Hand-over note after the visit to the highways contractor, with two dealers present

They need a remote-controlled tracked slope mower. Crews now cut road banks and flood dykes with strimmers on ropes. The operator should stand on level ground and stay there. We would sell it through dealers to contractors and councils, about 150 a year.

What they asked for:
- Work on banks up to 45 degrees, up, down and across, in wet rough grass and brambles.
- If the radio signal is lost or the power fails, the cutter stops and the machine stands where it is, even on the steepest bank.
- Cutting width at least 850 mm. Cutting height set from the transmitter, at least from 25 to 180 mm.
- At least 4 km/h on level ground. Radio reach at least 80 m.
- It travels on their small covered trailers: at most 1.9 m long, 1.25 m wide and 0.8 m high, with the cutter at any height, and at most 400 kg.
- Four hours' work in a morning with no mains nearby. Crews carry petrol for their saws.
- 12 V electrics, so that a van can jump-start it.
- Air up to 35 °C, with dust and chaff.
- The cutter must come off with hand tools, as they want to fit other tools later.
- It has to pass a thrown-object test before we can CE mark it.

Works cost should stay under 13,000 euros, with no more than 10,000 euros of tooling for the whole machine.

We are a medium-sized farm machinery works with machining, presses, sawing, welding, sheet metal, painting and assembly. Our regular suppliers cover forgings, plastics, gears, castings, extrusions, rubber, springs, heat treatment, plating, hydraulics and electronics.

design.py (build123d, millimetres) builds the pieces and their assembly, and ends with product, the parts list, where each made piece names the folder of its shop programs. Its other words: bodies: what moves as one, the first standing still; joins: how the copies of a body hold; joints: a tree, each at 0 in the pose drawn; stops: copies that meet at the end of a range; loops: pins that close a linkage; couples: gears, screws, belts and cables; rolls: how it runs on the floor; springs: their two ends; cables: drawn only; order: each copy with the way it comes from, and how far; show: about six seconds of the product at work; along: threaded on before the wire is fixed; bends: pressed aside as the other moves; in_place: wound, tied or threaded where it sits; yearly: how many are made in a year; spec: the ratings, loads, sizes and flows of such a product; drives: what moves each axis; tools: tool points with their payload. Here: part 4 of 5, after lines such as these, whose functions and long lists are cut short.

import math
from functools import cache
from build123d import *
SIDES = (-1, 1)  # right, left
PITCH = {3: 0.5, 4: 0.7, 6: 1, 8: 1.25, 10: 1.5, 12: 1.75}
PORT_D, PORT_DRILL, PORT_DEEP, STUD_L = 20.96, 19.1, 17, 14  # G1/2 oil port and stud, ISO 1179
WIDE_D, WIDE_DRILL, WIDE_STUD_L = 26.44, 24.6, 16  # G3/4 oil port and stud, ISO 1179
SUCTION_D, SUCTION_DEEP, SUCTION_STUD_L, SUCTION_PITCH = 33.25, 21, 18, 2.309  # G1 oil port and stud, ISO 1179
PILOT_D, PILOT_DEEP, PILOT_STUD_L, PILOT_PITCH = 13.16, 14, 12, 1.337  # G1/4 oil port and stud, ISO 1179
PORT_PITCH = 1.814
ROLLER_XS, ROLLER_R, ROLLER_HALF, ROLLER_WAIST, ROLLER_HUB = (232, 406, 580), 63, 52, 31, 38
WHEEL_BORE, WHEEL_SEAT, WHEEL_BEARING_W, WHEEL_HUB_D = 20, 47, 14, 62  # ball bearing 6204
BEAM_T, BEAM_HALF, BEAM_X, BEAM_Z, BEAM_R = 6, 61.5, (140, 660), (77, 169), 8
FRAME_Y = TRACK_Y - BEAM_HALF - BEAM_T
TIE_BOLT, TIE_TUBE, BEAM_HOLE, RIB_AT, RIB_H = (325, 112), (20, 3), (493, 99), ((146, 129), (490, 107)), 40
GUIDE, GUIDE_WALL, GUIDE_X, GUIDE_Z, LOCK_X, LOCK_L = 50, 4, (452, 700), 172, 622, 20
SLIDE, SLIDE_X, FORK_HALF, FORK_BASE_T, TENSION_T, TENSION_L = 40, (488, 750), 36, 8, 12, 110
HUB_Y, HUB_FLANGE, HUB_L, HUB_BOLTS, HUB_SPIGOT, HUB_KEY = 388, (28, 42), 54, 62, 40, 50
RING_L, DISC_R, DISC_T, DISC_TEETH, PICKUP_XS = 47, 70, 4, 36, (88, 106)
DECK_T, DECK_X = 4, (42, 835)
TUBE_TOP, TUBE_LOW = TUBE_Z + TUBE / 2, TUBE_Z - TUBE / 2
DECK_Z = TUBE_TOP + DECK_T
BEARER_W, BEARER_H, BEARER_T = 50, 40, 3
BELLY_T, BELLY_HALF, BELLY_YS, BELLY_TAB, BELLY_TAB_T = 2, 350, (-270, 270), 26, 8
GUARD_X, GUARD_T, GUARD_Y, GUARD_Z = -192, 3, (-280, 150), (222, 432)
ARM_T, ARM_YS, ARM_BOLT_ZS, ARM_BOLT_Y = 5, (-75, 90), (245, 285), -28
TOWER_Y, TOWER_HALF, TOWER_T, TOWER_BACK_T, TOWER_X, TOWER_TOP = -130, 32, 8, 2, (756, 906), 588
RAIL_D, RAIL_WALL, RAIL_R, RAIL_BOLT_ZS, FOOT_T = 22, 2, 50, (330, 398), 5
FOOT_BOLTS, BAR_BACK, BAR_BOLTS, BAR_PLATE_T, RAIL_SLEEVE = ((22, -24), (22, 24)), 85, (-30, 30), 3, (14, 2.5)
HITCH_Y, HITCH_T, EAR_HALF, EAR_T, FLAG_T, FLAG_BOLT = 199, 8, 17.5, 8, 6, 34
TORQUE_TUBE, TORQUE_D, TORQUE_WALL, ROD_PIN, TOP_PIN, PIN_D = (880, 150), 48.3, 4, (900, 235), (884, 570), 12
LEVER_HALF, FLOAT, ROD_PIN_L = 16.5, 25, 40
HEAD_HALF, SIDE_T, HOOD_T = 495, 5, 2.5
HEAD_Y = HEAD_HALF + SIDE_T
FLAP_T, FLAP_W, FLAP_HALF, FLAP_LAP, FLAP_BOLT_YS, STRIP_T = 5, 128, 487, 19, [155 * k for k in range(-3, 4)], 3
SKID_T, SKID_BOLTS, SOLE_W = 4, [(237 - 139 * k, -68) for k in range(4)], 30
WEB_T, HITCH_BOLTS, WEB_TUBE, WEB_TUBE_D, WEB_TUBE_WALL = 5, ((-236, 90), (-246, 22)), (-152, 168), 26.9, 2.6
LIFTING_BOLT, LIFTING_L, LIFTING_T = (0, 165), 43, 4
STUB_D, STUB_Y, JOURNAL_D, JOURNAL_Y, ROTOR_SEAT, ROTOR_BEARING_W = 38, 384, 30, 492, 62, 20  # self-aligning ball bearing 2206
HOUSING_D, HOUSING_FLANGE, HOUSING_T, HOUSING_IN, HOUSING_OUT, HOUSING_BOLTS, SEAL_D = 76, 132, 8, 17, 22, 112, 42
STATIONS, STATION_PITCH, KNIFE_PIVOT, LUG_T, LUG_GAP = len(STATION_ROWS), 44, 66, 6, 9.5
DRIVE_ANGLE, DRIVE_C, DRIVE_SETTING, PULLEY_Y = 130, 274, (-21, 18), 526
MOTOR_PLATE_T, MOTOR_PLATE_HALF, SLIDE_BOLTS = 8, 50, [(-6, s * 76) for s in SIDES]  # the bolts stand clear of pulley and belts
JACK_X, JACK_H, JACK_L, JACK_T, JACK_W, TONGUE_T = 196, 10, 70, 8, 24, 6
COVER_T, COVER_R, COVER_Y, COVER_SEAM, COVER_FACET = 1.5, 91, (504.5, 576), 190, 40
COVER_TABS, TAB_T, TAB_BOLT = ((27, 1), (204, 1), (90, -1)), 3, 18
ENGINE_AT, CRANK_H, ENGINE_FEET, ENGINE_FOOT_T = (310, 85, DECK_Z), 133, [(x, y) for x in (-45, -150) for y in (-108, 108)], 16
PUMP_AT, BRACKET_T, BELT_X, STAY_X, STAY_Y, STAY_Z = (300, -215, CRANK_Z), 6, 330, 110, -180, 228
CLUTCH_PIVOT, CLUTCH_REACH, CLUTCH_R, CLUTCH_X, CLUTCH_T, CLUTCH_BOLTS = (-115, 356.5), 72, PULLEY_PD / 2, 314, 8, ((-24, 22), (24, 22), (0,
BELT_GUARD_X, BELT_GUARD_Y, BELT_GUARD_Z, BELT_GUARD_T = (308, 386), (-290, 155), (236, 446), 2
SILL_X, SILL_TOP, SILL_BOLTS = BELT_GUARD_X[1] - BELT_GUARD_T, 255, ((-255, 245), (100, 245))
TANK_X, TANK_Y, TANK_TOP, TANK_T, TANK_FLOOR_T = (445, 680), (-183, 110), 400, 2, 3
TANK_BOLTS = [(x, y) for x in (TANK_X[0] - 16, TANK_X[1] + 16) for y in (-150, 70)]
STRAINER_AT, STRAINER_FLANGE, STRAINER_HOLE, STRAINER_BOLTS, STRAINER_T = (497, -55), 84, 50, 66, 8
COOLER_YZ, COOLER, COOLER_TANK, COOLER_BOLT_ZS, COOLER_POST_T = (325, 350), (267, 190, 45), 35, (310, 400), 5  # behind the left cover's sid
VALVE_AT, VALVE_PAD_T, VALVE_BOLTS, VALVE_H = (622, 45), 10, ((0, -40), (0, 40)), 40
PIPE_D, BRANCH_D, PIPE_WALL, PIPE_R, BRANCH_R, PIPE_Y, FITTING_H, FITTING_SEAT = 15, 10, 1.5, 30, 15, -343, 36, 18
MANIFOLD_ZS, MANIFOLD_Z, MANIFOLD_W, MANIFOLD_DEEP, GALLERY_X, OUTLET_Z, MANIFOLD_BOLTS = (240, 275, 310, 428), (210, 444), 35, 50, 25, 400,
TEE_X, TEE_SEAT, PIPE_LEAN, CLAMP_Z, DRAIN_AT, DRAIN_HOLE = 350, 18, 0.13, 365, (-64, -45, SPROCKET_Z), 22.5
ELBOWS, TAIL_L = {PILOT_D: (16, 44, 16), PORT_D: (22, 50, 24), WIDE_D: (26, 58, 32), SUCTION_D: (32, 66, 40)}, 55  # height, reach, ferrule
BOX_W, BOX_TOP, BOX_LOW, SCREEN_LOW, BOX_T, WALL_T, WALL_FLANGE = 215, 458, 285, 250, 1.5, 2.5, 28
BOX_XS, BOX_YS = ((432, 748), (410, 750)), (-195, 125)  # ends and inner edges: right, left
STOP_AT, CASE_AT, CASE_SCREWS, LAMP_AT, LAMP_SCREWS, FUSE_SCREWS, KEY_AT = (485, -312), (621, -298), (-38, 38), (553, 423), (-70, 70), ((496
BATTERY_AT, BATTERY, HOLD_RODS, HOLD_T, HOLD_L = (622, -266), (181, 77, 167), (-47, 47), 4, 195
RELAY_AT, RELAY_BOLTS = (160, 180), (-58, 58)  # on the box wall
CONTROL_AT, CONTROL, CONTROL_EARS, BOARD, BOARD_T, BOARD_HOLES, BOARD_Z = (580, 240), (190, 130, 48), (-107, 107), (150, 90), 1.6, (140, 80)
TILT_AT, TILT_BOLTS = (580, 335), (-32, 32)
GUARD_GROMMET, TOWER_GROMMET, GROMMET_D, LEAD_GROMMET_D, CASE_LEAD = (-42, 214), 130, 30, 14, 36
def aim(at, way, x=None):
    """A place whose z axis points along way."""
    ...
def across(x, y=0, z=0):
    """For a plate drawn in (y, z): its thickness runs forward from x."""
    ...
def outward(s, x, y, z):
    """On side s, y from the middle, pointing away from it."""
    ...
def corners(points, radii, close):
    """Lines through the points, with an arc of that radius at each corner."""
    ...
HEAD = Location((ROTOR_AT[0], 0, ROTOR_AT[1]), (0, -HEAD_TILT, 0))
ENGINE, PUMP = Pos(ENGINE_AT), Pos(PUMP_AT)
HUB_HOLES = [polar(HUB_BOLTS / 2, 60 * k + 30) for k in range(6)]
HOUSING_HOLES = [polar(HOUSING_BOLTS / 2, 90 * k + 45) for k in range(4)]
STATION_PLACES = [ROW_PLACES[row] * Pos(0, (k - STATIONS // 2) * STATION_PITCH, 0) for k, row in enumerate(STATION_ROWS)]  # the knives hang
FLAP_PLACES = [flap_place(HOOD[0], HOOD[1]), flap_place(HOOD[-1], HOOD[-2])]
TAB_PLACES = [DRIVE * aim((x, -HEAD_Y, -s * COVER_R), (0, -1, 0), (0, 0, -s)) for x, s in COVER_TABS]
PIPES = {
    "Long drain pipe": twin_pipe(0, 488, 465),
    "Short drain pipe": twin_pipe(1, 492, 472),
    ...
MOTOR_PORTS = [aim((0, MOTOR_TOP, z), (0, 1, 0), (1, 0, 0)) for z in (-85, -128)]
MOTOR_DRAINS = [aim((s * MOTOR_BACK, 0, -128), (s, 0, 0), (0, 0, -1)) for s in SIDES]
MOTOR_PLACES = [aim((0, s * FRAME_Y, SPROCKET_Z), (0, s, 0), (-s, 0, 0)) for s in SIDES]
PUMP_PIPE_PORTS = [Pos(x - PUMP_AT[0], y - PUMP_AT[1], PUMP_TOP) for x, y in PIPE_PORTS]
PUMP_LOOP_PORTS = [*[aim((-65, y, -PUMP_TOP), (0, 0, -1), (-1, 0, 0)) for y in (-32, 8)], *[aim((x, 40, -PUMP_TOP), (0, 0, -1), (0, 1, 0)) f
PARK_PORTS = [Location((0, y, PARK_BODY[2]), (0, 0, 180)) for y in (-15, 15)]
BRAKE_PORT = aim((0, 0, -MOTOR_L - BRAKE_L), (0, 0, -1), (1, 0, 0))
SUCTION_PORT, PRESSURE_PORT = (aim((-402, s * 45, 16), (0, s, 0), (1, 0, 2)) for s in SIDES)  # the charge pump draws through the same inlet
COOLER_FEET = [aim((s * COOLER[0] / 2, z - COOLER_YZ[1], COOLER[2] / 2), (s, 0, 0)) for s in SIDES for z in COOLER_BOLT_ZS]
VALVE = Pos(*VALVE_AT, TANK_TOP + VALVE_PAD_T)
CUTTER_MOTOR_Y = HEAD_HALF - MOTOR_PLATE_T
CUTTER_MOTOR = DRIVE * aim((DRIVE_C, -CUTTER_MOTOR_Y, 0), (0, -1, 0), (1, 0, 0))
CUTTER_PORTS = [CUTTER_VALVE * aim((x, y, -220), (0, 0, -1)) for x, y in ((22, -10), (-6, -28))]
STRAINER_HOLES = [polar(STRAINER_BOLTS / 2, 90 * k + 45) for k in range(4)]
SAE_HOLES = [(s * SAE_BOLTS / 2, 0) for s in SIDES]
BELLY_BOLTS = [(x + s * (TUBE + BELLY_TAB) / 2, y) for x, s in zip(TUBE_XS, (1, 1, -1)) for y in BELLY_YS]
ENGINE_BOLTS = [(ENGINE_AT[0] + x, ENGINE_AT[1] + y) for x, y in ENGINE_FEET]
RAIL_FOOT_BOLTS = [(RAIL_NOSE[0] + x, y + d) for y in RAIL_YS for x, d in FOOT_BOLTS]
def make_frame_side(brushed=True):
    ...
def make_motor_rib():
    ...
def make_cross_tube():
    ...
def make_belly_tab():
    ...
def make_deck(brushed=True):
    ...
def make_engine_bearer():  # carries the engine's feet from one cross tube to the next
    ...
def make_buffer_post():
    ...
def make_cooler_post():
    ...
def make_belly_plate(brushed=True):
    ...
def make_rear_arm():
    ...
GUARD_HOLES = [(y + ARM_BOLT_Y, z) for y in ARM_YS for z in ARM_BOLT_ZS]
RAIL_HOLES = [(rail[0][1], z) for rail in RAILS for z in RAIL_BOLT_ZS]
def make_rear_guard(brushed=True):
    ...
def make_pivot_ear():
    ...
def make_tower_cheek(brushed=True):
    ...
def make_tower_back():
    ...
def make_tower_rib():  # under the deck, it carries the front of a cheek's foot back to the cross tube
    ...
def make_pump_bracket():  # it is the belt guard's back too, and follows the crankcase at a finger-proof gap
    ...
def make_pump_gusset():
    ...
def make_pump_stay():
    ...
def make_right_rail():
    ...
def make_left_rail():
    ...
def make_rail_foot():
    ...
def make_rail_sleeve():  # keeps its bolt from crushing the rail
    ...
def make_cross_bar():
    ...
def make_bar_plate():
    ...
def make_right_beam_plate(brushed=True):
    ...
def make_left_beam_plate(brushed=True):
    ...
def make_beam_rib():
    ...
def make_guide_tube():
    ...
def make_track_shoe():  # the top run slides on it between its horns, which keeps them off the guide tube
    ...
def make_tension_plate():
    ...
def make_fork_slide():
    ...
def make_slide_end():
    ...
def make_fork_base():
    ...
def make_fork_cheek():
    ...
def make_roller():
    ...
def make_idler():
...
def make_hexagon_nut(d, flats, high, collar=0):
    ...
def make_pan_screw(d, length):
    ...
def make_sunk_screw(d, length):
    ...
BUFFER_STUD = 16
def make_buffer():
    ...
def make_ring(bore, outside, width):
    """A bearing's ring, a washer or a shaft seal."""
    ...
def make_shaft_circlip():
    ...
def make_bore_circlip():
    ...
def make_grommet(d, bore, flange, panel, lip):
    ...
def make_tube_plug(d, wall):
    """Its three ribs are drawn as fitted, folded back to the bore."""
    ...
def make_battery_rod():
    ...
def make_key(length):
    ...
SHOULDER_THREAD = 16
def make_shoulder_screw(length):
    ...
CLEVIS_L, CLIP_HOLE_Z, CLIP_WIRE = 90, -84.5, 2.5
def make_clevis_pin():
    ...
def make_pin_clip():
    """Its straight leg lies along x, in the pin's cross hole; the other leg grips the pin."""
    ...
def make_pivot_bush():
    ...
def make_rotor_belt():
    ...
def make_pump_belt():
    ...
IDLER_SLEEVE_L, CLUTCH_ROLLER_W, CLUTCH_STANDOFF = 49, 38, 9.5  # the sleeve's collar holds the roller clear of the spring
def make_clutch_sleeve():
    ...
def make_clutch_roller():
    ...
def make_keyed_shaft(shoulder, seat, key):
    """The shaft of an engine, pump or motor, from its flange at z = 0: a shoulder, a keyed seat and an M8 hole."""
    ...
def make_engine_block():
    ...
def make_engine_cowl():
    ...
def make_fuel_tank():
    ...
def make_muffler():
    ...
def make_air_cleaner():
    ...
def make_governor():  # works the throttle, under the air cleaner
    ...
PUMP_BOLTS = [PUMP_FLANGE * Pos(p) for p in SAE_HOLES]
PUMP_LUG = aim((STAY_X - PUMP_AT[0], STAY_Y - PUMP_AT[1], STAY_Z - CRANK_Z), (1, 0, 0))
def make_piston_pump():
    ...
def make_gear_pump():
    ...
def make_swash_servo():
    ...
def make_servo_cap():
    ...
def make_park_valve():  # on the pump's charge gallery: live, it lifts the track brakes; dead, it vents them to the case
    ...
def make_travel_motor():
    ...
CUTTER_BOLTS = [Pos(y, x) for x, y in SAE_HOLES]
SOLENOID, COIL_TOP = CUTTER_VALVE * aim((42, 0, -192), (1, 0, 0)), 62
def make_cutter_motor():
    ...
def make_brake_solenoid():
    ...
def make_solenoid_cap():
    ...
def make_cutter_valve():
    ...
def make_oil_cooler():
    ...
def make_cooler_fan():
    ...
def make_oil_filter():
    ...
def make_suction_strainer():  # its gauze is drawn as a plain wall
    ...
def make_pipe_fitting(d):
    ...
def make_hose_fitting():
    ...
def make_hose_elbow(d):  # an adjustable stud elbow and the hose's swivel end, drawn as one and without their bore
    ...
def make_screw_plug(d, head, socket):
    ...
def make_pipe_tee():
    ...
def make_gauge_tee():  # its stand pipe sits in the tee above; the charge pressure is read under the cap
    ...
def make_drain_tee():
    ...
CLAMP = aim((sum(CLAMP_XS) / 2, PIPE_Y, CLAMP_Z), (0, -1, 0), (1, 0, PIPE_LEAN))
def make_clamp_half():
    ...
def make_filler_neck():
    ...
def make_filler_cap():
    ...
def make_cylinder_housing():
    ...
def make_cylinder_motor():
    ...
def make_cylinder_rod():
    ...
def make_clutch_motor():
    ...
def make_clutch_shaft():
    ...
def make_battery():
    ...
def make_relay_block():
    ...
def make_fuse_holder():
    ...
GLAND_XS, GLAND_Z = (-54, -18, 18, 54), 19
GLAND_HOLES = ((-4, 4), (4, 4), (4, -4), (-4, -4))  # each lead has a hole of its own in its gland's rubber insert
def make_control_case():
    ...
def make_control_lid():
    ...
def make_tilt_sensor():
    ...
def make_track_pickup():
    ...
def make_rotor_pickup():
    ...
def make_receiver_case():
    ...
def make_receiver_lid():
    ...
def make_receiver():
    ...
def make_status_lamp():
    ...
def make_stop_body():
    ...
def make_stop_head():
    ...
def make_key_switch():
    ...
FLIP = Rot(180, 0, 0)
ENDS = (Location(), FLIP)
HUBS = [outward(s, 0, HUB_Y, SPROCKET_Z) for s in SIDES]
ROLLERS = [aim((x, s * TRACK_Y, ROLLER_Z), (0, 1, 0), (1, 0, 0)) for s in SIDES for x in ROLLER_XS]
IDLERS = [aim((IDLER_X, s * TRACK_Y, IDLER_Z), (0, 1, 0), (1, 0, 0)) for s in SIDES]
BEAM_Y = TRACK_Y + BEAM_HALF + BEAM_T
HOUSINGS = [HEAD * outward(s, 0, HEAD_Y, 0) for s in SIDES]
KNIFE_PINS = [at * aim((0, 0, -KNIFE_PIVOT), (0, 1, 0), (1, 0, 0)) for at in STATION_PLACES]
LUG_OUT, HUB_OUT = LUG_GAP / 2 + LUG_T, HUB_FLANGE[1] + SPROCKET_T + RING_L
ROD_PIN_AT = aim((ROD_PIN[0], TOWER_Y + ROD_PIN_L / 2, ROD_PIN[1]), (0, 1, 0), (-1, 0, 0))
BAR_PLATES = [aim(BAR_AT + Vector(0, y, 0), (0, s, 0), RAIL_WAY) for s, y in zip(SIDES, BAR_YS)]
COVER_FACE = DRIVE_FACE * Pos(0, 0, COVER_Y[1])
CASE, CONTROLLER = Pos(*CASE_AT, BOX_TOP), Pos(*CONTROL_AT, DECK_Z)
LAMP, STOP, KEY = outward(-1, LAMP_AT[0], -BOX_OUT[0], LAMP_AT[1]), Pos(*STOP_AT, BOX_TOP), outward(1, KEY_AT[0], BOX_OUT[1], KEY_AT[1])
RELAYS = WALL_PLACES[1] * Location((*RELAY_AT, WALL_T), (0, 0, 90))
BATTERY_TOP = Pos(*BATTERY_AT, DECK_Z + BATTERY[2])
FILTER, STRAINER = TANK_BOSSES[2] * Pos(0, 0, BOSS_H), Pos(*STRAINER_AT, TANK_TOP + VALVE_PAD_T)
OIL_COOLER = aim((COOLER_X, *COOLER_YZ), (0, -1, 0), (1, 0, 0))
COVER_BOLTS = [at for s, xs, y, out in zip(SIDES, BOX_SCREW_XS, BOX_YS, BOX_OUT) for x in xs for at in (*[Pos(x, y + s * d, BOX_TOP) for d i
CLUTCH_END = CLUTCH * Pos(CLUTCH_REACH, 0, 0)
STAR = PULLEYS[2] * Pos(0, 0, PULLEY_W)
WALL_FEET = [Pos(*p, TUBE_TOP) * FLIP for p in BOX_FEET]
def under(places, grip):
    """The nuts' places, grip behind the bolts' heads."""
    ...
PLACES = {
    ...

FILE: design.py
    "Receiver screw": (RECEIVER_SCREWS := [CASE * Pos(x, 0, 3.5) for x in CASE_SCREWS]),
    "Small nut": under(RECEIVER_SCREWS, 3.5 + BOX_T),
    "Lamp screw": under([LAMP * Pos(x, 0, 0) for x in LAMP_SCREWS], BOX_T),
    "Status lamp": [LAMP],
    "Stop button": [STOP],
    "Stop button head": [STOP],
    "Key switch": [KEY],
    "Panel nut": under([STOP, KEY], BOX_T) + [outward(-1, DRAIN_AT[0], -ARM_YS[0], DRAIN_AT[2])],
}

# Flange bolts: thread, length, places; and the grip, where a flange nut goes on
BOLTS = {
    "Belly": (6, 12, [Pos(*p, TUBE_LOW - BELLY_T) * FLIP for p in BELLY_BOLTS], None),
    "Guard": (8, 20, [aim((GUARD_X, *p), (-1, 0, 0)) for p in GUARD_HOLES], GUARD_T + ARM_T),
    "Rail": (8, 35, [aim((GUARD_X, *p), (-1, 0, 0)) for p in RAIL_HOLES], GUARD_T + RAIL_D),
    "Foot": (8, 20, [Pos(*p, DECK_Z + FOOT_T) for p in RAIL_FOOT_BOLTS], FOOT_T + DECK_T),
    "Bar": (8, 35, [at * Pos(x, 0, BAR_PLATE_T + RAIL_D) for at in BAR_PLATES for x in BAR_BOLTS], BAR_PLATE_T + RAIL_D),
    "Roller": (12, 25, [at * end * Pos(0, 0, BEAM_HALF + BEAM_T) for at in ROLLERS for end in ENDS], None),
    "Idler": (12, 25, [at * end * Pos(0, 0, FORK_HALF + BEAM_T) for at in IDLERS for end in ENDS], None),
    "Tie": (12, 150, [outward(s, TIE_BOLT[0], BEAM_Y, TIE_BOLT[1]) for s in SIDES], BEAM_Y - FRAME_Y),
    "Travel motor": (12, 20, [at * Pos(*p, BEAM_T) for at in MOTOR_PLACES for p in SAE_HOLES], None),
    "Sprocket": (8, 80, [at * Pos(*p, HUB_OUT + DISC_T) for at in HUBS for p in HUB_HOLES], None),
    "Shaft end": (8, 25, [STAR * Pos(0, 0, STAR_T) if k == 4 else at * Pos(0, 0, END_WASHER_T) for k, at in enumerate(PLACES["End washer"])], None),
    "Flag": (8, 16, [at * Pos(FLAG_BOLT, 0, FLAG_T) for at in FLAGS], None),
    "Hitch": (12, 30, [HEAD * outward(s, u, HITCH_Y + HITCH_T / 2, v) for s in SIDES for u, v in HITCH_BOLTS], HITCH_T + WEB_T),
    "Flap": (8, 25, [HEAD * at * Pos(0, y, 0) * FLIP for at in FLAP_PLACES for y in FLAP_BOLT_YS], HOOD_T + FLAP_T + STRIP_T),
    "Skid": (8, 16, [HEAD * outward(s, u, HEAD_Y + SKID_T, v) for s in SIDES for u, v in SKID_BOLTS], None),
    "Lifting": (10, 20, [HEAD * outward(s, LIFTING_BOLT[0], HEAD_Y + LIFTING_T, LIFTING_BOLT[1]) for s in SIDES], LIFTING_T + SIDE_T),
    "Knife": (10, 35, [at * Pos(0, 0, LUG_OUT) for at in KNIFE_PINS], None),
    "Housing": (8, 25, [at * Pos(*p, HOUSING_T) for at in HOUSINGS for p in HOUSING_HOLES], None),
    "Slide": (10, 16, [CUTTER_MOTOR * Pos(*p, MOTOR_PLATE_T + SIDE_T) for p in SLIDE_BOLTS], None),
    "Tab": (8, 20, [at * Pos(TAB_BOLT, 0, TAB_T) for at in TAB_PLACES], None),
    "Sensor": (6, 12, [COVER_FACE * SENSOR * Pos(x, 0, 3) for x in SENSOR_BOLTS], 3 + COVER_T),
    "Engine": (10, 25, [Pos(*p, TUBE_TOP - BEARER_T) * FLIP for p in ENGINE_BOLTS], None),
    "Pump": (10, 20, [PUMP * at * Pos(0, 0, BRACKET_T) for at in PUMP_BOLTS] + [PUMP * PUMP_LUG * Pos(0, 0, BEAM_T)], None),
    "Clutch motor": (6, 16, [PLACES["Clutch motor"][0] * Pos(*p, BRACKET_T) for p in CLUTCH_BOLTS], None),
    "Clutch roller": (10, 60, [CLUTCH_END * Pos(0, 0, CLUTCH_T + IDLER_SLEEVE_L)], None),
    "Belt guard": (6, 12, [across(BELT_GUARD_X[1], *p) for p in SILL_BOLTS], None),
    "Tank": (8, 16, [Pos(*p, TUBE_TOP) * FLIP for p in TANK_BOLTS], None),
    "Strainer": (6, 16, [STRAINER * Pos(*p, STRAINER_T) for p in STRAINER_HOLES], None),
    "Valve": (8, 20, [VALVE * Pos(*p, 11) for p in VALVE_BOLTS], None),
    "Clamp": (6, 35, [CLAMP * Pos(0, 0, 12)], 24),
    "Manifold": (6, 12, [aim((BOX_XS[0][0], PIPE_Y + y, z), (-1, 0, 0)) for y, z in MANIFOLD_BOLTS], None),
    "Cooler": (6, 12, [OIL_COOLER * at * Pos(0, 0, t) for at, t in zip(COOLER_FEET, (WALL_T, WALL_T, COOLER_POST_T, COOLER_POST_T))], None),
    "Wall": (6, 16, WALL_FEET, None),
    "Cover": (6, 12, COVER_BOLTS, None),
    "Relay": (6, 16, [RELAYS * Pos(x, 0, -WALL_T) * FLIP for x in RELAY_BOLTS], WALL_T + 3),
    "Case": (6, 16, [CONTROLLER * Pos(x, 0, 3) for x in CONTROL_EARS] + [Pos(TILT_AT[0] + x, TILT_AT[1], DECK_Z + 3) for x in TILT_BOLTS], None),
}
HOLD_NUTS = [BATTERY_TOP * Pos(0, y, HOLD_T) for y in HOLD_RODS]
NUTS = {"Clutch arm": (8, [CLUTCH * Pos(0, 0, CLUTCH_T)]), "Battery": (6, HOLD_NUTS + under(HOLD_NUTS, HOLD_T + BATTERY[2] + DECK_T)),
        "Pin": (10, under([ROD_PIN_AT], ROD_PIN_L)),
        **{name: (d, under(places, grip)) for name, (d, _, places, grip) in BOLTS.items() if grip}}
INSERT_NUTS = ("Clutch arm", "Battery", "Pin", "Flap", "Clamp")  # on joints that turn or give, where serrations wouldn't lock
PLACES |= {f"{name} bolt": bolt[2] for name, bolt in BOLTS.items()} | {f"{name} nut": nut[1] for name, nut in NUTS.items()}
WELD_NUT_GRIPS = {"Skid": SKID_T + SIDE_T, "Housing": HOUSING_T + SIDE_T, "Tab": TAB_T + SIDE_T, "Tank": TANK_FLOOR_T + DECK_T}  # their M8 nuts are welded on, where no spanner would reach
PLACES |= {f"{name} nut": under(BOLTS[name][2], grip) for name, grip in WELD_NUT_GRIPS.items()}


def placed(name, piece):
    return [at * piece for at in PLACES[name]]


def bolts(name):
    return placed(f"{name} bolt", make_flange_bolt(*BOLTS[name][:2]))


def nuts(name):
    return placed(f"{name} nut", make_flange_nut(NUTS[name][0], name in INSERT_NUTS))


if __name__ == "__main__":
    assembly = Compound(children=[
        *placed("Frame side", make_frame_side()),  # Frame side
        *placed("Motor rib", make_motor_rib()),  # Motor rib
        *placed("Cross tube", make_cross_tube()),  # Cross tube
        *placed("Deck", make_deck()),  # Deck
        *placed("Deck weld nut", make_hexagon_nut(6, 11, 5)),  # Deck weld nut
        *placed("Engine bearer", make_engine_bearer()),  # Engine bearer
        *placed("Buffer post", make_buffer_post()),  # Buffer post
        *placed("Buffer", make_buffer()),  # Buffer
        *placed("Buffer nut", make_hexagon_nut(8, 14, 6.5)),  # Buffer nut
        *placed("Cooler post", make_cooler_post()),  # Cooler post
        *placed("Belly tab", make_belly_tab()),  # Belly tab
        *placed("Belly plate", make_belly_plate()),  # Belly plate
        *placed("Rear arm", make_rear_arm()),  # Rear arm
        *placed("Rear guard", make_rear_guard()),  # Rear guard
        *placed("Pivot ear", make_pivot_ear()),  # Pivot ear
        *placed("Tower cheek", make_tower_cheek()),  # Tower cheek
        *placed("Tower back", make_tower_back()),  # Tower back
        *placed("Tower rib", make_tower_rib()),  # Tower rib
        *placed("Pump bracket", make_pump_bracket()),  # Pump bracket
        *placed("Pump gusset", make_pump_gusset()),  # Pump gusset
        *placed("Pump stay", make_pump_stay()),  # Pump stay
        *placed("Right rail", make_right_rail()),  # Right rail
        *placed("Left rail", make_left_rail()),  # Left rail
        *placed("Rail sleeve", make_rail_sleeve()),  # Rail sleeve
        *placed("Rail foot", make_rail_foot()),  # Rail foot
        *placed("Cross bar", make_cross_bar()),  # Cross bar
        *placed("Bar plate", make_bar_plate()),  # Bar plate
        *placed("Right beam plate", make_right_beam_plate()),  # Right beam plate
        *placed("Left beam plate", make_left_beam_plate()),  # Left beam plate
        *placed("Beam rib", make_beam_rib()),  # Beam rib
        *placed("Guide tube", make_guide_tube()),  # Guide tube
        *placed("Track shoe", make_track_shoe()),  # Track shoe
        *placed("Tension plate", make_tension_plate()),  # Tension plate
        *placed("Tension screw", make_hexagon_bolt(12, TENSION_L, 18, 7.5)),  # Tension screw
        *placed("Tension nut", make_hexagon_nut(12, 18, 10.8)),  # Tension nut
        *placed("Fork lock bolt", make_hexagon_bolt(10, LOCK_L, 16, 6.4)),  # Fork lock bolt
        *placed("Fork lock nut", make_hexagon_nut(10, 17, 8)),  # Fork lock nut
        *placed("Fork slide", make_fork_slide()),  # Fork slide
        *placed("Slide end", make_slide_end()),  # Slide end
        *placed("Fork base", make_fork_base()),  # Fork base
        *placed("Fork cheek", make_fork_cheek()),  # Fork cheek
        *placed("Roller", make_roller()),  # Roller
        *placed("Roller axle", make_roller_axle()),  # Roller axle
        *placed("Roller bearing inner", make_ring(WHEEL_BORE, 28.6, WHEEL_BEARING_W)),  # Roller bearing inner
        *placed("Roller bearing outer", make_ring(29.2, WHEEL_SEAT, WHEEL_BEARING_W)),  # Roller bearing outer
        *placed("Roller guard", make_roller_guard()),  # Roller guard
        *placed("Idler", make_idler()),  # Idler
        *placed("Idler axle", make_idler_axle()),  # Idler axle
        *placed("Idler bearing inner", make_ring(WHEEL_BORE, 28.6, WHEEL_BEARING_W)),  # Idler bearing inner
        *placed("Idler bearing outer", make_ring(29.2, WHEEL_SEAT, WHEEL_BEARING_W)),  # Idler bearing outer
        *placed("Idler guard", make_idler_guard()),  # Idler guard
        *placed("Tie sleeve", make_tie_sleeve()),  # Tie sleeve
        *placed("Travel motor", make_travel_motor()),  # Travel motor
        *placed("Travel motor shaft", make_keyed_shaft(HUB_Y - FRAME_Y, HUB_L - 0.5, HUB_KEY)),  # Travel motor shaft
        *placed("Sprocket key", make_key(HUB_KEY)),  # Sprocket key
        *placed("Sprocket hub", make_sprocket_hub()),  # Sprocket hub
        *placed("Sprocket", make_sprocket()),  # Sprocket
        *placed("Disc spacer", make_disc_spacer()),  # Disc spacer
        *placed("Speed disc", make_speed_disc()),  # Speed disc
        *placed("End washer", make_end_washer()),  # End washer
        *placed("Track pickup", make_track_pickup()),  # Track pickup
        *placed("Pickup screw", make_pan_screw(4, 16)),  # Pickup screw
        *placed("Track", make_track()),  # Track
        *placed("Hitch arm", make_hitch_arm()),  # Hitch arm
        *placed("Buffer pad", make_buffer_pad()),  # Buffer pad
        *placed("Torque tube", make_torque_tube()),  # Torque tube
        *placed("Lift lever", make_lift_lever()),  # Lift lever
        *placed("Pivot boss", make_pivot_boss()),  # Pivot boss
        *placed("Pivot bush", make_pivot_bush()),  # Pivot bush
        *placed("Pivot pin", make_pivot_pin()),  # Pivot pin
        *placed("Pin flag", make_pin_flag()),  # Pin flag
        *placed("Lift cylinder", make_cylinder_housing()),  # Lift cylinder
        *placed("Lift motor", make_cylinder_motor()),  # Lift motor
        *placed("Lift rod", make_cylinder_rod()),  # Lift rod
        *placed("Top pin", make_clevis_pin()),  # Top pin
        *placed("Pin washer", make_ring(13, 24, 2.5)),  # Pin washer
        *placed("Pin clip", make_pin_clip()),  # Pin clip
        *placed("Rod pin", make_shoulder_screw(ROD_PIN_L)),  # Rod pin
        *placed("Pin sleeve", make_pin_sleeve()),  # Pin sleeve
        *placed("Drive side", make_drive_side()),  # Drive side
        *placed("Idle side", make_idle_side()),  # Idle side
        *placed("Hood", make_hood()),  # Hood
        *placed("Lifting eye", make_lifting_eye()),  # Lifting eye
        *placed("Flap", make_flap()),  # Flap
        *placed("Flap strip", make_flap_strip()),  # Flap strip
        *placed("Skid", make_skid()),  # Skid
        *placed("Skid sole", make_skid_sole()),  # Skid sole
        *placed("Hood web", make_hood_web()),  # Hood web
        *placed("Web tube", make_web_tube()),  # Web tube
        *placed("Rotor tube", make_rotor_tube()),  # Rotor tube
        *placed("Rotor disc", make_rotor_disc()),  # Rotor disc
        *placed("Drive stub", make_drive_stub()),  # Drive stub
        *placed("Idle stub", make_idle_stub()),  # Idle stub
        *placed("Knife lug", make_knife_lug()),  # Knife lug
        *placed("Knife", make_knife()),  # Knife
        *placed("Knife bush", make_knife_bush()),  # Knife bush
        *placed("Knife nut", make_hexagon_nut(10, 16, 8.4, 3)),  # Knife nut
        *placed("Drive housing", make_drive_housing()),  # Drive housing
        *placed("Idle housing", make_idle_housing()),  # Idle housing
        *placed("Rotor bearing inner", make_ring(JOURNAL_D, 40.3, ROTOR_BEARING_W)),  # Rotor bearing inner
        *placed("Rotor bearing outer", make_ring(40.5, ROTOR_SEAT, ROTOR_BEARING_W)),  # Rotor bearing outer
        *placed("Shaft circlip", make_shaft_circlip()),  # Shaft circlip
        *placed("Bore circlip", make_bore_circlip()),  # Bore circlip
        *placed("Rotor seal", make_ring(JOURNAL_D, SEAL_D, 7)),  # Rotor seal
        *placed("Cutter motor", make_cutter_motor()),  # Cutter motor
        *placed("Cutter motor shaft", make_keyed_shaft(PULLEY_Y - CUTTER_MOTOR_Y, PULLEY_SEAT, PULLEY_KEY)),  # Cutter motor shaft
        *placed("Motor plate", make_motor_plate()),  # Motor plate
        *placed("Cutter motor bolt", make_sunk_screw(10, 20)),  # Cutter motor bolt
        *placed("Jack tongue", make_jack_tongue()),  # Jack tongue
        *placed("Jack lug", make_jack_lug()),  # Jack lug
        *placed("Jack screw", make_hexagon_bolt(8, JACK_L, 13, 5.3)),  # Jack screw
        *placed("Jack nut", make_hexagon_nut(8, 13, 6.8)),  # Jack nut
        *placed("Star spacer", make_end_washer()),  # Star spacer
        *placed("Speed star", make_speed_star()),  # Speed star
        *placed("Brake solenoid", make_brake_solenoid()),  # Brake solenoid
        *placed("Solenoid cap", make_solenoid_cap()),  # Solenoid cap
        *placed("Pulley", make_pulley()),  # Pulley
        *placed("Pulley key", make_key(PULLEY_KEY)),  # Pulley key
        *placed("Rotor belt", make_rotor_belt()),  # Rotor belt
        *placed("Cover face", make_cover_face()),  # Cover face
        *placed("Cover band", make_cover_band()),  # Cover band
        *placed("Cover cap", make_cover_cap()),  # Cover cap
        *placed("Cover tab", make_cover_tab()),  # Cover tab
        *placed("Rotor pickup", make_rotor_pickup()),  # Rotor pickup
        *placed("Engine block", make_engine_block()),  # Engine block
        *placed("Engine cowl", make_engine_cowl()),  # Engine cowl

        *placed("Fuel tank", make_fuel_tank()),  # Fuel tank
        *placed("Muffler", make_muffler()),  # Muffler
        *placed("Air cleaner", make_air_cleaner()),  # Air cleaner
        *placed("Governor", make_governor()),  # Governor
        *placed("Crankshaft", make_keyed_shaft(BELT_X - ENGINE_AT[0], PULLEY_SEAT, PULLEY_KEY)),  # Crankshaft
        *placed("Piston pump", make_piston_pump()),  # Piston pump
        *placed("Gear pump", make_gear_pump()),  # Gear pump
        *placed("Swash servo", make_swash_servo()),  # Swash servo
        *placed("Servo cap", make_servo_cap()),  # Servo cap
        *placed("Pump shaft", make_keyed_shaft(BELT_X - PUMP_AT[0], PULLEY_SEAT, PULLEY_KEY)),  # Pump shaft
        *placed("Park valve", make_park_valve()),  # Park valve
        *placed("Pump belt", make_pump_belt()),  # Pump belt
        *placed("Clutch motor", make_clutch_motor()),  # Clutch motor
        *placed("Clutch shaft", make_clutch_shaft()),  # Clutch shaft
        *placed("Clutch arm", make_clutch_arm()),  # Clutch arm
        *placed("Clutch sleeve", make_clutch_sleeve()),  # Clutch sleeve
        *placed("Clutch roller", make_clutch_roller()),  # Clutch roller
        *placed("Spring tab", make_spring_tab()),  # Spring tab
        *placed("Clutch spring", make_clutch_spring()),  # Clutch spring
        *placed("Belt keeper", make_belt_keeper()),  # Belt keeper
        *placed("Guard sill", make_guard_sill()),  # Guard sill
        *placed("Sill weld nut", make_hexagon_nut(6, 11, 5)),  # Sill weld nut
        *placed("Belt guard", make_belt_guard()),  # Belt guard
        *placed("Tank floor", make_tank_floor()),  # Tank floor
        *placed("Tank shell", make_tank_shell()),  # Tank shell
        *placed("Tank end", make_tank_end()),  # Tank end
        *placed("Tank boss", make_tank_boss()),  # Tank boss
        *placed("Dip tube", make_dip_tube()),  # Dip tube
        *placed("Tank baffle", make_tank_baffle()),  # Tank baffle
        *placed("Strainer pad", make_strainer_pad()),  # Strainer pad
        *placed("Suction strainer", make_suction_strainer()),  # Suction strainer
        *placed("Drain plug", make_screw_plug(WIDE_D, 32, 12)),  # Drain plug
        *placed("Valve pad", make_valve_pad()),  # Valve pad
        *placed("Cutter valve", make_cutter_valve()),  # Cutter valve
        *placed("Filler neck", make_filler_neck()),  # Filler neck
        *placed("Filler cap", make_filler_cap()),  # Filler cap
        *placed("Long drain pipe", make_long_drain_pipe()),  # Long drain pipe
        *placed("Short drain pipe", make_short_drain_pipe()),  # Short drain pipe
        *placed("Relief pipe", make_relief_pipe()),  # Relief pipe
        *placed("Branch pipe", make_branch_pipe()),  # Branch pipe
        *placed("Motor drain pipe", make_motor_drain_pipe()),  # Motor drain pipe
        *placed("Link pipe", make_link_pipe()),  # Link pipe
        *placed("Pipe tee", make_pipe_tee()),  # Pipe tee
        *placed("Gauge tee", make_gauge_tee()),  # Gauge tee
        *placed("Drain tee", make_drain_tee()),  # Drain tee
        *placed("Pipe clamp", make_clamp_half()),  # Pipe clamp
        *placed("Manifold", make_manifold()),  # Manifold
        *placed("Oil filter", make_oil_filter()),  # Oil filter
        *placed("Oil cooler", make_oil_cooler()),  # Oil cooler
        *placed("Cooler fan", make_cooler_fan()),  # Cooler fan
        *placed("Pipe fitting", make_pipe_fitting(PIPE_D)),  # Pipe fitting
        *placed("Charge relief valve", make_pipe_fitting(PIPE_D)),  # Charge relief valve
        *placed("Branch fitting", make_pipe_fitting(BRANCH_D)),  # Branch fitting
        *placed("Motor elbow", make_hose_elbow(PORT_D)),  # Motor elbow
        *placed("Brake elbow", make_hose_elbow(PILOT_D)),  # Brake elbow
        *placed("Pump elbow", make_hose_elbow(PORT_D)),  # Pump elbow
        *placed("Suction elbow", make_hose_elbow(SUCTION_D)),  # Suction elbow
        *placed("Manifold elbow", make_hose_elbow(PORT_D)),  # Manifold elbow
        *placed("Tank elbow", make_hose_elbow(WIDE_D)),  # Tank elbow
        *placed("Hose fitting", make_hose_fitting()),  # Hose fitting
        *placed("Screw plug", make_screw_plug(PORT_D, 26, 10)),  # Screw plug
        *placed("Manifold wall", make_manifold_wall()),  # Manifold wall
        *placed("Box wall", make_box_wall()),  # Box wall
        *placed("Cooler wall", make_cooler_wall()),  # Cooler wall
        *placed("Front wall", make_front_wall()),  # Front wall
        *placed("Wall weld nut", make_hexagon_nut(6, 11, 5)),  # Wall weld nut
        *placed("Foot weld nut", make_hexagon_nut(6, 11, 5)),  # Foot weld nut
        *placed("Right cover", make_right_cover()),  # Right cover
        *placed("Left cover", make_left_cover()),  # Left cover
        *placed("Battery", make_battery()),  # Battery
        *placed("Battery tray", make_battery_tray()),  # Battery tray
        *placed("Battery bar", make_battery_bar()),  # Battery bar
        *placed("Battery rod", make_battery_rod()),  # Battery rod
        *placed("Grommet", make_grommet(GROMMET_D, 24, 37, BELT_GUARD_T, 2.2)),  # Grommet
        *placed("Lead grommet", make_grommet(LEAD_GROMMET_D, 10, 16.5, BOX_T, 1.5)),  # Lead grommet
        *placed("Bracket grommet", make_grommet(GROMMET_D, 24, 37, BRACKET_T, 2.2)),  # Bracket grommet
        *placed("Rail plug", make_tube_plug(RAIL_D, RAIL_WALL)),  # Rail plug
        *placed("Web plug", make_tube_plug(WEB_TUBE_D, WEB_TUBE_WALL)),  # Web plug
        *placed("Relay block", make_relay_block()),  # Relay block
        *placed("Fuse holder", make_fuse_holder()),  # Fuse holder
        *placed("Fuse screw", make_pan_screw(4, 10)),  # Fuse screw
        *placed("Control case", make_control_case()),  # Control case
        *placed("Control lid", make_control_lid()),  # Control lid
        *placed("Controller board", make_controller_board()),  # Controller board
        *placed("Board screw", make_pan_screw(3, 8)),  # Board screw
        *placed("Lid screw", make_pan_screw(4, 12)),  # Lid screw
        *placed("Tilt sensor", make_tilt_sensor()),  # Tilt sensor
        *placed("Receiver case", make_receiver_case()),  # Receiver case
        *placed("Receiver lid", make_receiver_lid()),  # Receiver lid
        *placed("Receiver", make_receiver()),  # Receiver
        *placed("Receiver screw", make_pan_screw(4, 12)),  # Receiver screw
        *placed("Small nut", make_hexagon_nut(4, 7, 3.2, 1.8)),  # Small nut
        *placed("Status lamp", make_status_lamp()),  # Status lamp
        *placed("Lamp screw", make_pan_screw(4, 10)),  # Lamp screw
        *placed("Stop button", make_stop_body()),  # Stop button
        *placed("Stop button head", make_stop_head()),  # Stop button head
        *placed("Key switch", make_key_switch()),  # Key switch
        *placed("Panel nut", make_hexagon_nut(22, 27, 6)),  # Panel nut
        *bolts("Belly"),  # Belly bolt
        *bolts("Guard"),  # Guard bolt
        *bolts("Rail"),  # Rail bolt
        *bolts("Foot"),  # Foot bolt
        *bolts("Bar"),  # Bar bolt
        *bolts("Roller"),  # Roller bolt
        *bolts("Idler"),  # Idler bolt
        *bolts("Tie"),  # Tie bolt
        *bolts("Travel motor"),  # Travel motor bolt
        *bolts("Sprocket"),  # Sprocket bolt
        *bolts("Shaft end"),  # Shaft end bolt
        *bolts("Flag"),  # Flag bolt
        *bolts("Hitch"),  # Hitch bolt
        *bolts("Flap"),  # Flap bolt
        *bolts("Skid"),  # Skid bolt
        *bolts("Lifting"),  # Lifting bolt
        *bolts("Knife"),  # Knife bolt
        *bolts("Housing"),  # Housing bolt
        *bolts("Slide"),  # Slide bolt
        *bolts("Tab"),  # Tab bolt
        *bolts("Sensor"),  # Sensor bolt
        *bolts("Engine"),  # Engine bolt
        *bolts("Pump"),  # Pump bolt
        *bolts("Clutch motor"),  # Clutch motor bolt
        *bolts("Clutch roller"),  # Clutch roller bolt
        *bolts("Belt guard"),  # Belt guard bolt
        *bolts("Tank"),  # Tank bolt
        *bolts("Strainer"),  # Strainer bolt
        *bolts("Valve"),  # Valve bolt
        *bolts("Clamp"),  # Clamp bolt
        *bolts("Manifold"),  # Manifold bolt
        *bolts("Cooler"),  # Cooler bolt
        *bolts("Wall"),  # Wall bolt
        *bolts("Cover"),  # Cover bolt
        *bolts("Relay"),  # Relay bolt
        *bolts("Case"),  # Case bolt
        *nuts("Clutch arm"),  # Clutch arm nut
        *nuts("Battery"),  # Battery nut
        *nuts("Pin"),  # Pin nut
        *nuts("Guard"),  # Guard nut
        *nuts("Rail"),  # Rail nut
        *nuts("Foot"),  # Foot nut
        *nuts("Bar"),  # Bar nut
        *nuts("Tie"),  # Tie nut
        *nuts("Hitch"),  # Hitch nut
        *nuts("Flap"),  # Flap nut
        *placed("Skid nut", make_hexagon_nut(8, 14, 6.5)),  # Skid nut
        *nuts("Lifting"),  # Lifting nut
        *placed("Housing nut", make_hexagon_nut(8, 14, 6.5)),  # Housing nut
        *placed("Tab nut", make_hexagon_nut(8, 14, 6.5)),  # Tab nut
        *nuts("Sensor"),  # Sensor nut
        *placed("Tank nut", make_hexagon_nut(8, 14, 6.5)),  # Tank nut
        *nuts("Clamp"),  # Clamp nut
        *nuts("Relay"),  # Relay nut
    ])

# The product

def made(material, finish, *names):
    return {name: {"folder": name.lower().replace(" ", "_"), "material": material, "finish": finish} for name in names}


def bought(what, material, finish, grams, *threads, **more):
    return {"bought": what, "material": material, "finish": finish, "grams": grams, **({"threads": [t for some in threads for t in some]} if threads else {}), **more}


def thread(places, d, deep, male=False, pitch=None):
    """A thread that runs down from each place."""
    pitch = pitch or {**PITCH, SUCTION_D: SUCTION_PITCH, PILOT_D: PILOT_PITCH}.get(d, PORT_PITCH)
    return [{"male": male, "d": d, "pitch": pitch, "from": tuple(at.position), "to": tuple((at * Pos(0, 0, -deep)).position)} for at in places]


def ports(places):
    return thread(places, PORT_D, PORT_DEEP)


def shaft_end(shoulder, seat):
    return thread([Pos(0, 0, shoulder + seat)], 8, END_TAP)


def flange_bolt(d, length, grade, locked):
    what = f"hex flange bolt M{d} x {length}, class {grade}, zinc plated, DIN 6921" + ", with threadlocker patch" * locked
    return bought(what, f"steel, class {grade}", "zinc steel", round(0.0062 * d * d * (length + 2.6 * d), 1), thread([Location()], d, length, True))


def flange_nut(d, insert):
    what = f"flange lock nut with nylon insert M{d}, class 8, zinc plated, DIN 6926" if insert else f"serrated flange nut M{d}, class 8, zinc plated, DIN 6923"
    return bought(what, "steel, class 8", "zinc steel", round(0.0125 * d ** 3, 1), thread([FLIP], d, d))


def copies(*names):
    return [f"{name}-{k + 1}" for name in names for k in range(len(PLACES[name]))]


def share(k, of, *names):
    """The k-th of so many equal shares of each piece's copies: one side, one wheel, one knife station."""
    return [copy for name in names for i, copy in enumerate(copies(name)) if i * of // len(PLACES[name]) == k]


def some(name, *numbers):
    return [f"{name}-{k}" for k in numbers]


def where(copy):
    name, _, k = copy.rpartition("-")
    return PLACES[name][int(k) - 1]


def joined(how, *pairs):
    """Joins each copy of the first piece to the copy of the second that has the same share."""
    return [[copy, copies(b)[i * len(PLACES[b]) // len(PLACES[a])], how] for a, b in pairs for i, copy in enumerate(copies(a))]


def put(what, way=(0, 0, 1), travel=500):
    return {"put": what if isinstance(what, list) else copies(what), "from": tuple(way), "travel": travel}


def moved(what, *path):
    return {"put": what if isinstance(what, list) else copies(what), "path": [tuple(move) for move in path]}


def axial(what, travel, way=1):
    """Steps that bring each copy in along its own z axis."""
    steps = {}
    for copy in what if isinstance(what, list) else copies(what):
        steps.setdefault(tuple(round(way * v, 5) + 0.0 for v in where(copy).z_axis.direction), []).append(copy)
    return [put(them, along, travel) for along, them in steps.items()]


def bolted(name, k=0, of=1, travel=None):
    steps = axial(share(k, of, f"{name} bolt"), travel or BOLTS[name][1] + 2)
    return steps + (axial(share(k, of, f"{name} nut"), 20) if f"{name} nut" in PLACES and name not in WELD_NUT_GRIPS else [])


def group(name, steps, *path):
    return [{"group": name, "steps": steps}, moved([f"@{name}"], *path)]


def wheel_steps(kind, k, of):
    inner, outer = share(k, of, f"{kind} bearing inner"), share(k, of, f"{kind} bearing outer")
    return group(f"{kind.lower()} {k + 1}", [
        put(share(k, of, f"{kind} axle")), put([inner[0], outer[0]], LEFT, 60), put(share(k, of, kind), RIGHT, 140), put([inner[1], outer[1]], RIGHT, 60),
        *axial(share(k, of, f"{kind} guard"), 40)], (0, 0, -250))


def side_steps(k):
    s, out, cheeks = SIDES[k], (0, SIDES[k], 0), share(k, 2, "Fork cheek")
    return [
        *group(f"fork {k + 1}", [put(share(k, 2, "Fork slide")), put(share(k, 2, "Slide end"), BACK, 30), put(share(k, 2, "Fork base"), AHEAD, 30), put(cheeks[:1], RIGHT, 30), put(cheeks[1:], LEFT, 30)], (400, 0, 0)),
        *group(f"adjuster {k + 1}", [put(share(k, 2, "Tension screw")), put(share(k, 2, "Tension nut"), AHEAD, 60)], (-50, 0, 0), (0, 0, 150)),
        moved(share(k, 2, "Fork lock bolt"), (0, 14 * s, 0), (0, 0, 100)),
        put(share(k, 2, "Tie sleeve"), BELOW, 100), *bolted("Tie", k, 2),
        *[step for i in range(3 * k, 3 * k + 3) for step in (*wheel_steps("Roller", i, 6), *bolted("Roller", i, 6))],
        *wheel_steps("Idler", k, 2), *bolted("Idler", k, 2),
        *group(f"travel motor {k + 1}", [put(share(k, 2, "Travel motor", "Travel motor shaft")), *axial(share(k, 2, "Motor elbow") + some("Screw plug", k + 1), 30), *axial(share(k, 2, "Sprocket key"), 20)], (0, -75 * s, 0), (-40, 0, 0), (0, 0, 400)),
        *bolted("Travel motor", k, 2), *axial(some("Brake elbow", k + 1), 20),
        moved(share(k, 2, "Sprocket hub"), (0, 56 * s, 0), (-300, 0, 0)), put(share(k, 6, "End washer"), out, 100), *bolted("Shaft end", k, 6),
        moved(share(k, 2, "Sprocket"), (0, 27 * s, 0), (-350, 0, 0)), put(share(k, 2, "Disc spacer"), out, 100), put(share(k, 2, "Speed disc"), out, 50), *bolted("Sprocket", k, 2),
        put(share(k, 2, "Track pickup"), ABOVE, 150), *axial(share(k, 2, "Pickup screw"), 20)]


def station_steps(k):
    knives, out = share(k, STATIONS, "Knife"), -STATION_PLACES[k].z_axis.direction
    return [*group(f"knives {k + 1}", [put(share(k, STATIONS, "Knife bush")), put(knives[:1], RIGHT, 50), put(knives[1:], LEFT, 50)], out * 100), *bolted("Knife", k, STATIONS)]


def pulley_steps(k, *star):
    return [*axial(some("Pulley", k + 1), 40), *axial(some("End washer", k + 3), 30), *star, *bolted("Shaft end", k + 2, 6)]


def wall_steps(k):
    return [put(WALLS[k]), *axial(share(k, len(WALLS), "Wall weld nut", "Foot weld nut"), 10)]


def cable(d, finish, *points, start=None, end=None):
    """Points on the frame, or (body, point); start and end are the ways that it leaves and arrives."""
    stops = [p if isinstance(p[0], str) else ("frame", p) for p in points]
    at = [Vector(p) for _, p in stops]
    ways = [((b - a) / (b - a).length ** 2 + (c - b) / (c - b).length ** 2).normalized() for a, b, c in zip(at, at[1:], at[2:])]
    ways = [Vector(start or at[1] - at[0]).normalized(), *ways, Vector(end or at[-1] - at[-2]).normalized()]
    return {"d": d, "finish": finish, "through": [[body, tuple(p), tuple(way)] for (body, _), p, way in zip(stops, at, ways)]}


def hose(d, r, first, *points, last):
    """A hose between two fittings, in straights and bends of radius r. Each end is (fitting, how far it runs on to its first corner); the points are the corners between."""
    def tail(copy):
        high, reach, _ = ELBOWS[ELBOW_SIZES.get(copy.rpartition("-")[0], PORT_D)]
        return where(copy) * (across(reach, 0, high) if "elbow" in copy else Pos(0, 0, TAIL_L))
    a, b = (tail(end) if isinstance(end, str) else end for end, _ in (first, last))
    line = [a.position, *[(a * Pos(0, 0, first[1])).position] * (first[1] > 0), *points, *[(b * Pos(0, 0, last[1])).position] * (last[1] > 0), b.position]
    edges = corners(line, [r] * len(line), False).order_edges()
    stops = [(edge, t) for edge in edges if edge.length > 5 for t in ((0, 0.5) if edge.length > r and edge.geom_type == GeomType.CIRCLE else (0,))] + [(edges[-1], 1)]
    moving = last[0] in HEAD_COPIES
    return {"d": d, "finish": "black rubber", "through": [["head" if moving and edge.position_at(t).Y < TOWER_Y else "frame", tuple(edge.position_at(t)), tuple(edge.tangent_at(t))] for edge, t in stops]}


def straight(at, way, *lengths):
    """A straight run of a lead, where it leaves a part or passes a hole."""
    return [tuple(Vector(at) + Vector(way).normalized() * length) for length in lengths]


def gland(k, hole, *over):
    """A lead's way in through its hole in one of the case's glands, to the board's front row of plugs, or over it to one behind."""
    x, z = GLAND_HOLES[hole]
    way = straight((CONTROL_AT[0] + GLAND_XS[k] + x, CONTROL_AT[1] - CONTROL[1] / 2, DECK_Z + GLAND_Z + z), LEFT, -22, -15, 6, (CONTROL[1] - BOARD[1]) / 2 + 1)
    return way[:-1] + [tuple((CONTROLLER * Pos(GLAND_XS[k], 0, 0) * Pos(p)).position) for p in over] if over else way


def relays(k, row=0):
    """A lead's way out of the relay block's k-th socket, counted from the top."""
    return straight((RELAYS * Pos(42 - 10.5 * k, 24, 13 + 8 * row)).position, LEFT, 0, 8)


def loom(up):
    """The way from the relay block across the front of the tank to the controller."""
    return [(x, y, z + up) for x, y, z in (*relays(5), (735, -200, 352), (736, -90, 335), (730, 70, 250), (705, 122, 228), (664, 128, 210))]


def grommet(y, z):
    """A lead's way back through the belt guard's sill."""
    return straight((SILL_X, GUARD_GROMMET[0] + 4.5 * y, GUARD_GROMMET[1] + 4.5 * z), BACK, -8, 10)


def duct(y, z):
    """And on under the belt keeper, through the pump's bracket."""
    return grommet(y, z) + straight((PUMP_AT[0], GUARD_GROMMET[0] + 4.5 * y, GUARD_GROMMET[1] + 4.5 * z), BACK, -14, 4)


def on_head(*points):
    return [("head", tuple(p)) for p in points]


ABOVE, BELOW, AHEAD, BACK, LEFT, RIGHT = (0, 0, 1), (0, 0, -1), (1, 0, 0), (-1, 0, 0), (0, 1, 0), (0, -1, 0)
HEAD_UP, HEAD_AHEAD = HEAD.z_axis.direction, HEAD.x_axis.direction
S235, S355, DC01, C45 = "mild steel S235", "structural steel S355", "steel DC01", "steel C45"
BLACK, RED, ZINC = "#1c1d20 paint", "#c21a28 paint", "zinc steel"
STUD, WIDE_STUD = thread([Location()], PORT_D, STUD_L, True), thread([Location()], WIDE_D, WIDE_STUD_L, True)
WALLS = ("Manifold wall", "Box wall", "Cooler wall", "Front wall")
ELBOW_SIZES = {"Brake elbow": PILOT_D, "Tank elbow": WIDE_D, "Suction elbow": SUCTION_D}
ENGINE_UNIT = "petrol engine 408 cc, 10 kW at 3600 rpm, shaft 25 mm, 12 V starter, 20 A charging coil, automatic choke and electronic governor, slope version with oil and fuel feed for 45 degrees of tilt"
PUMP_UNIT = "tandem hydrostatic piston pump 2 x 7 cm3 with 12 V swash servos, 14 MPa loop relief valves, 2.5 cm3 charge pump, 12 V brake release valve and 8 cm3 gear pump, SAE A"
TRAVEL_UNIT = "orbital hydraulic brake motor 160 cm3, 140 bar, SAE A, shaft 25 mm on taper roller bearings, spring-applied disc brake 350 N m, released by 12 bar"
CUTTER_UNIT = "reversible hydraulic gear motor 8.5 cm3, SAE A, internally drained, outrigger bearing and 210 bar shock valve block"
LIFT_UNIT = "electric linear actuator 12 V, 4000 N moving and 13 kN static, 12 mm/s, stroke 65, self-locking, end switches"
CLUTCH_UNIT, CLUTCH_IDLER_UNIT = "right-angle gear motor 12 V, 15 N m, back-drivable, with end switch", f"flat belt idler pulley 112 x {CLUTCH_ROLLER_W} with ball bearings, bore 10"
CASE_UNIT, BOX_UNIT, FILLER_UNIT = "polypropylene box 122 x 132 x 54 with snap lid", "die-cast enclosure 190 x 130 x 51, IP67, with four M25 glands and multi-hole sealing inserts", "filler breather G3/4 with dipstick"
COOLER_UNIT = "air-oil cooler G1/2, 100 W/K, with bypass and 12 V 80 W thermostat fan"
STOP_UNIT = "emergency stop button 22 mm, 44 mm head, twist release, 2 NC, IP65"
WELDED_FRAME = ("Frame side", "Motor rib", "Cross tube", "Deck", "Belly tab", "Guard sill", "Rear arm", "Pivot ear", "Tower cheek", "Tower back", "Tower rib", "Pump bracket", "Pump gusset", "Pump stay", "Battery tray", "Right beam plate", "Left beam plate", "Beam rib", "Guide tube", "Tension plate",
                "Track shoe", "Engine bearer", "Buffer post", "Cooler post", "Spring tab")
HEAD_COPIES = copies("Hitch arm", "Torque tube", "Lift lever", "Rod pin", "Pin nut", "Pivot boss", "Pivot bush", "Hitch bolt", "Hitch nut", "Drive side", "Idle side", "Hood", "Flap", "Flap strip", "Flap bolt", "Flap nut", "Skid", "Skid sole",
                     "Skid bolt", "Skid nut", "Hood web", "Web tube", "Web plug", "Lifting eye", "Lifting bolt", "Lifting nut", "Drive housing", "Idle housing", "Housing bolt", "Housing nut", "Rotor bearing outer", "Bore circlip", "Rotor seal", "Cutter motor", "Cutter motor bolt",
                     "Brake solenoid", "Solenoid cap", "Rotor belt", "Cover face", "Cover band", "Cover cap", "Cover tab", "Tab bolt", "Tab nut", "Rotor pickup", "Sensor bolt", "Sensor nut",
                     "Buffer pad", "Motor plate", "Slide bolt", "Jack tongue", "Jack lug", "Jack screw", "Jack nut") + some("Hose fitting", 4, 5)
SIDE_NAMES = ("right", "left")
ROLLER_NAMES = [f"{side} roller {k + 1}" for side in SIDE_NAMES for k in range(len(ROLLER_XS))]
SHAFT_ENDS = [share(k, 4, "Pulley", "Pulley key") + share(k + 2, 6, "End washer", "Shaft end bolt") for k in range(4)]


def hinge(name, on, at, axis=LEFT, **more):
    return {"name": name, "type": "hinge", "on": on, "moves": name, "at": tuple(at.position), "axis": axis, **more}


product = {
    "name": "Radio-controlled tracked slope mower",
    "yearly": 150,
    "pieces": {
        **made(S235, BLACK, *WELDED_FRAME, "Belly plate", "Rear guard", "Right rail", "Left rail", "Rail sleeve", "Rail foot", "Cross bar", "Bar plate", "Fork slide", "Slide end", "Fork base", "Fork cheek", "Tie sleeve", "Speed disc",
               "Skid", "Skid sole", "Flap strip", "Belt guard", "Tank floor", "Tank shell", "Tank end", "Tank boss", "Valve pad", "Battery bar", "Clutch arm", "Belt keeper", "Strainer pad"),
        **made(S235, "steel", "Dip tube", "Tank baffle"),
        **made("spring steel", "steel", "Clutch spring"),
        **made(S235, RED, "Drive side", "Idle side", "Hood", "Hood web", "Web tube", "Cover tab", "Jack lug", *WALLS),
        **made(DC01, RED, "Cover face", "Cover band", "Cover cap", "Right cover", "Left cover"),
        **made(S355, RED, "Hitch arm", "Torque tube", "Lift lever", "Pivot boss", "Buffer pad"),
        **made(S355, BLACK, "Rotor tube", "Rotor disc", "Drive stub", "Idle stub", "Knife lug"),
        **made(S355, ZINC, "Pivot pin", "Pin flag", "Motor plate", "Jack tongue"),
        **made("ductile iron", BLACK, "Roller", "Idler"),
        **made(C45, BLACK, "Sprocket hub"),
        **made(C45, ZINC, "Roller axle", "Idler axle", "Drive housing", "Idle housing"),
        **made(C45, "blackened steel", "Pulley", "Knife bush"),
        **made("wear steel 450 HB", BLACK, "Sprocket"),
        **made("alloy steel 42CrMo4", "blackened steel", "Knife"),
        **made("free-cutting steel 11SMnPb30", ZINC, "Roller guard", "Idler guard"),
        **made(S235, ZINC, "End washer", "Lifting eye", "Pin sleeve", *PIPES, "Link pipe", "Speed star"),
        "Star spacer": made(S235, ZINC, "End washer")["End washer"],
        **made("aluminium 6061-T6", "aluminium", "Manifold"),
        **made("aluminium 6061-T6", BLACK, "Disc spacer"),
        **made("rubber NR", "#34373d rubber", "Flap"),
        **made("FR4", "green", "Controller board"),
        "Track": bought("rubber track 130 x 60 x 41 links, steel cords and iron cores", "rubber", "black rubber", 12500),
        "Rotor belt": bought("cogged wedge belt XPA 900", "rubber", "black rubber", 100),
        "Pump belt": bought("wrapped aramid clutch V-belt 12.7 x 8, 1000 long, for a back idler", "rubber", "black rubber", 100),
        **{f"{wheel} bearing {ring}": bought("sealed ball bearing 6204-2RS, 20 x 47 x 14", "bearing steel", "steel", grams) for wheel in ("Roller", "Idler") for ring, grams in (("inner", 32), ("outer", 74))},
        "Rotor bearing inner": bought("sealed self-aligning ball bearing 2206-2RS C3, 30 x 62 x 20", "bearing steel", "steel", 90),
        "Rotor bearing outer": bought("sealed self-aligning ball bearing 2206-2RS C3, 30 x 62 x 20", "bearing steel", "steel", 170),
        "Shaft circlip": bought("shaft circlip DIN 471 30 x 1.5, groove 28.6 x 1.6", "spring steel", "blackened steel", 3.2, flexible=True),
        "Bore circlip": bought("bore circlip DIN 472 62 x 2, groove 65 x 2.15", "spring steel", "blackened steel", 12, flexible=True),
        "Rotor seal": bought("radial shaft seal 30 x 42 x 7, NBR", "rubber NBR", "black rubber", 9),
        "Pivot bush": bought("flanged sintered bush 20 x 26 x 15, flange 32 x 3", "sintered bronze", "bronze", 28),
        "Rod pin": bought(f"shoulder screw ISO 7379 {PIN_D} x {ROD_PIN_L}, M10, class 12.9, zinc flake", "alloy steel", ZINC, 59, thread([Pos(0, 0, -ROD_PIN_L)], 10, SHOULDER_THREAD, True)),
        "Top pin": bought(f"clevis pin ISO2341 B {PIN_D} x {CLEVIS_L}, 3.2 mm cross hole, hardened and tempered, zinc flake", "alloy steel 42CrMo4", ZINC, 89),
        "Pin clip": bought("R-clip 2.5 mm, for 9 to 13 mm pin, DIN11024, zinc-plated", "spring steel", ZINC, 4.1, flexible=True),
        "Sprocket key": bought(f"parallel key DIN6885 A 8 x 7 x {HUB_KEY}, steel C45", C45, "bright steel", 21),
        "Pulley key": bought("parallel key DIN6885 A 8 x 7 x 20, steel C45", C45, "bright steel", 8),
        **{name: {"bought": size} for name, size in (
            ("Tension screw", f"ISO4017 M12x{TENSION_L}"), ("Tension nut", "ISO4032 M12"), ("Fork lock bolt", f"ISO4017 M10x{LOCK_L}"), ("Knife nut", "ISO7040 M10"),
            ("Cutter motor bolt", "ISO10642 M10x20"), ("Jack screw", f"ISO4017 M8x{JACK_L}"), ("Jack nut", "ISO4032 M8"), ("Pin washer", "ISO7089 M12"),
            ("Pickup screw", "ISO7045 M4x16"), ("Fuse screw", "ISO7045 M4x10"), ("Lamp screw", "ISO7045 M4x10"), ("Board screw", "ISO7045 M3x8"), ("Lid screw", "ISO7045 M4x12"), ("Receiver screw", "ISO7045 M4x12"), ("Small nut", "ISO10511 M4"), ("Battery rod", f"ROD M6x{HOLD_L}"))},
        **{f"{name} bolt": flange_bolt(*bolt[:2], 10.9 if name in ("Sprocket", "Knife") else 8.8, name not in (*NUTS, "Knife")) for name, bolt in BOLTS.items()},
        **{f"{name} nut": flange_nut(nut[0], name in INSERT_NUTS) for name, nut in NUTS.items()},
        "Fork lock nut": bought("hexagon weld nut DIN 929 M10", S235, BLACK, 11, thread([FLIP], 10, 8)),
        **{f"{name} weld nut": bought("hexagon weld nut DIN 929 M6", S235, finish, 3, thread([FLIP], 6, 5)) for name, finish in (("Deck", BLACK), ("Sill", BLACK), ("Wall", RED), ("Foot", RED))},
        **{f"{name} nut": bought("hexagon weld nut DIN 929 M8", S235, finish, 6, thread([FLIP], 8, 6.5)) for name, finish in (("Skid", RED), ("Housing", RED), ("Tab", RED), ("Tank", BLACK), ("Buffer", BLACK))},
        "Buffer": bought("rubber buffer 40 x 30 with M8 stud, 55 Shore A", "rubber NR", "black rubber", 60, thread([Location()], 8, BUFFER_STUD, True)),
        "Panel nut": bought("lock nut M22 x 1.5", "steel", ZINC, 11, thread([FLIP], 22, 6, pitch=1.5)),
        "Engine block": bought(ENGINE_UNIT, "cast aluminium", "aluminium", 28400, thread([Pos(p) * FLIP for p in ENGINE_FEET], 10, ENGINE_FOOT_T)),
        "Engine cowl": bought(ENGINE_UNIT, "pressed steel", BLACK, 3200),
        "Fuel tank": bought(ENGINE_UNIT, "steel", BLACK, 2200),
        "Muffler": bought(ENGINE_UNIT, "steel", "#2a2c31 paint", 2800),
        "Air cleaner": bought(ENGINE_UNIT, "PP", "#3a3d44 plastic", 1000),
        "Governor": bought(ENGINE_UNIT, "PA6", "black plastic", 250),
        "Crankshaft": bought(ENGINE_UNIT, "forged steel", "steel", 400, shaft_end(BELT_X - ENGINE_AT[0], PULLEY_SEAT)),
        "Piston pump": bought(PUMP_UNIT, "cast iron and aluminium", BLACK, 17450, ports(PUMP_PIPE_PORTS + PUMP_LOOP_PORTS), thread(PUMP_BOLTS, 10, 16), thread([PUMP_LUG], 10, 18)),
        "Gear pump": bought(PUMP_UNIT, "aluminium", BLACK, 3200, ports([PRESSURE_PORT]), thread([SUCTION_PORT], SUCTION_D, SUCTION_DEEP)),
        "Park valve": bought(PUMP_UNIT, "aluminium and steel", BLACK, 450, thread(PARK_PORTS, PILOT_D, PILOT_DEEP)),
        "Swash servo": bought(PUMP_UNIT, "zinc and steel", "black plastic", 900),
        "Servo cap": bought(PUMP_UNIT, "steel", ZINC, 20),
        "Pump shaft": bought(PUMP_UNIT, "steel", "steel", 450, shaft_end(BELT_X - PUMP_AT[0], PULLEY_SEAT)),
        "Travel motor": bought(TRAVEL_UNIT, "cast iron", BLACK, 9400, ports(MOTOR_PORTS + MOTOR_DRAINS), thread([BRAKE_PORT], PILOT_D, PILOT_DEEP), thread([Pos(p) for p in SAE_HOLES], 12, 16)),
        "Travel motor shaft": bought(TRAVEL_UNIT, "steel", "steel", 480, shaft_end(HUB_Y - FRAME_Y, HUB_L - 0.5)),
        "Cutter motor": bought(CUTTER_UNIT, "aluminium", "aluminium", 5350, ports([*CUTTER_PORTS, SOLENOID]), thread(CUTTER_BOLTS, 10, 16)),
        "Cutter motor shaft": bought(CUTTER_UNIT, "steel", "steel", 450, shaft_end(PULLEY_Y - CUTTER_MOTOR_Y, PULLEY_SEAT)),
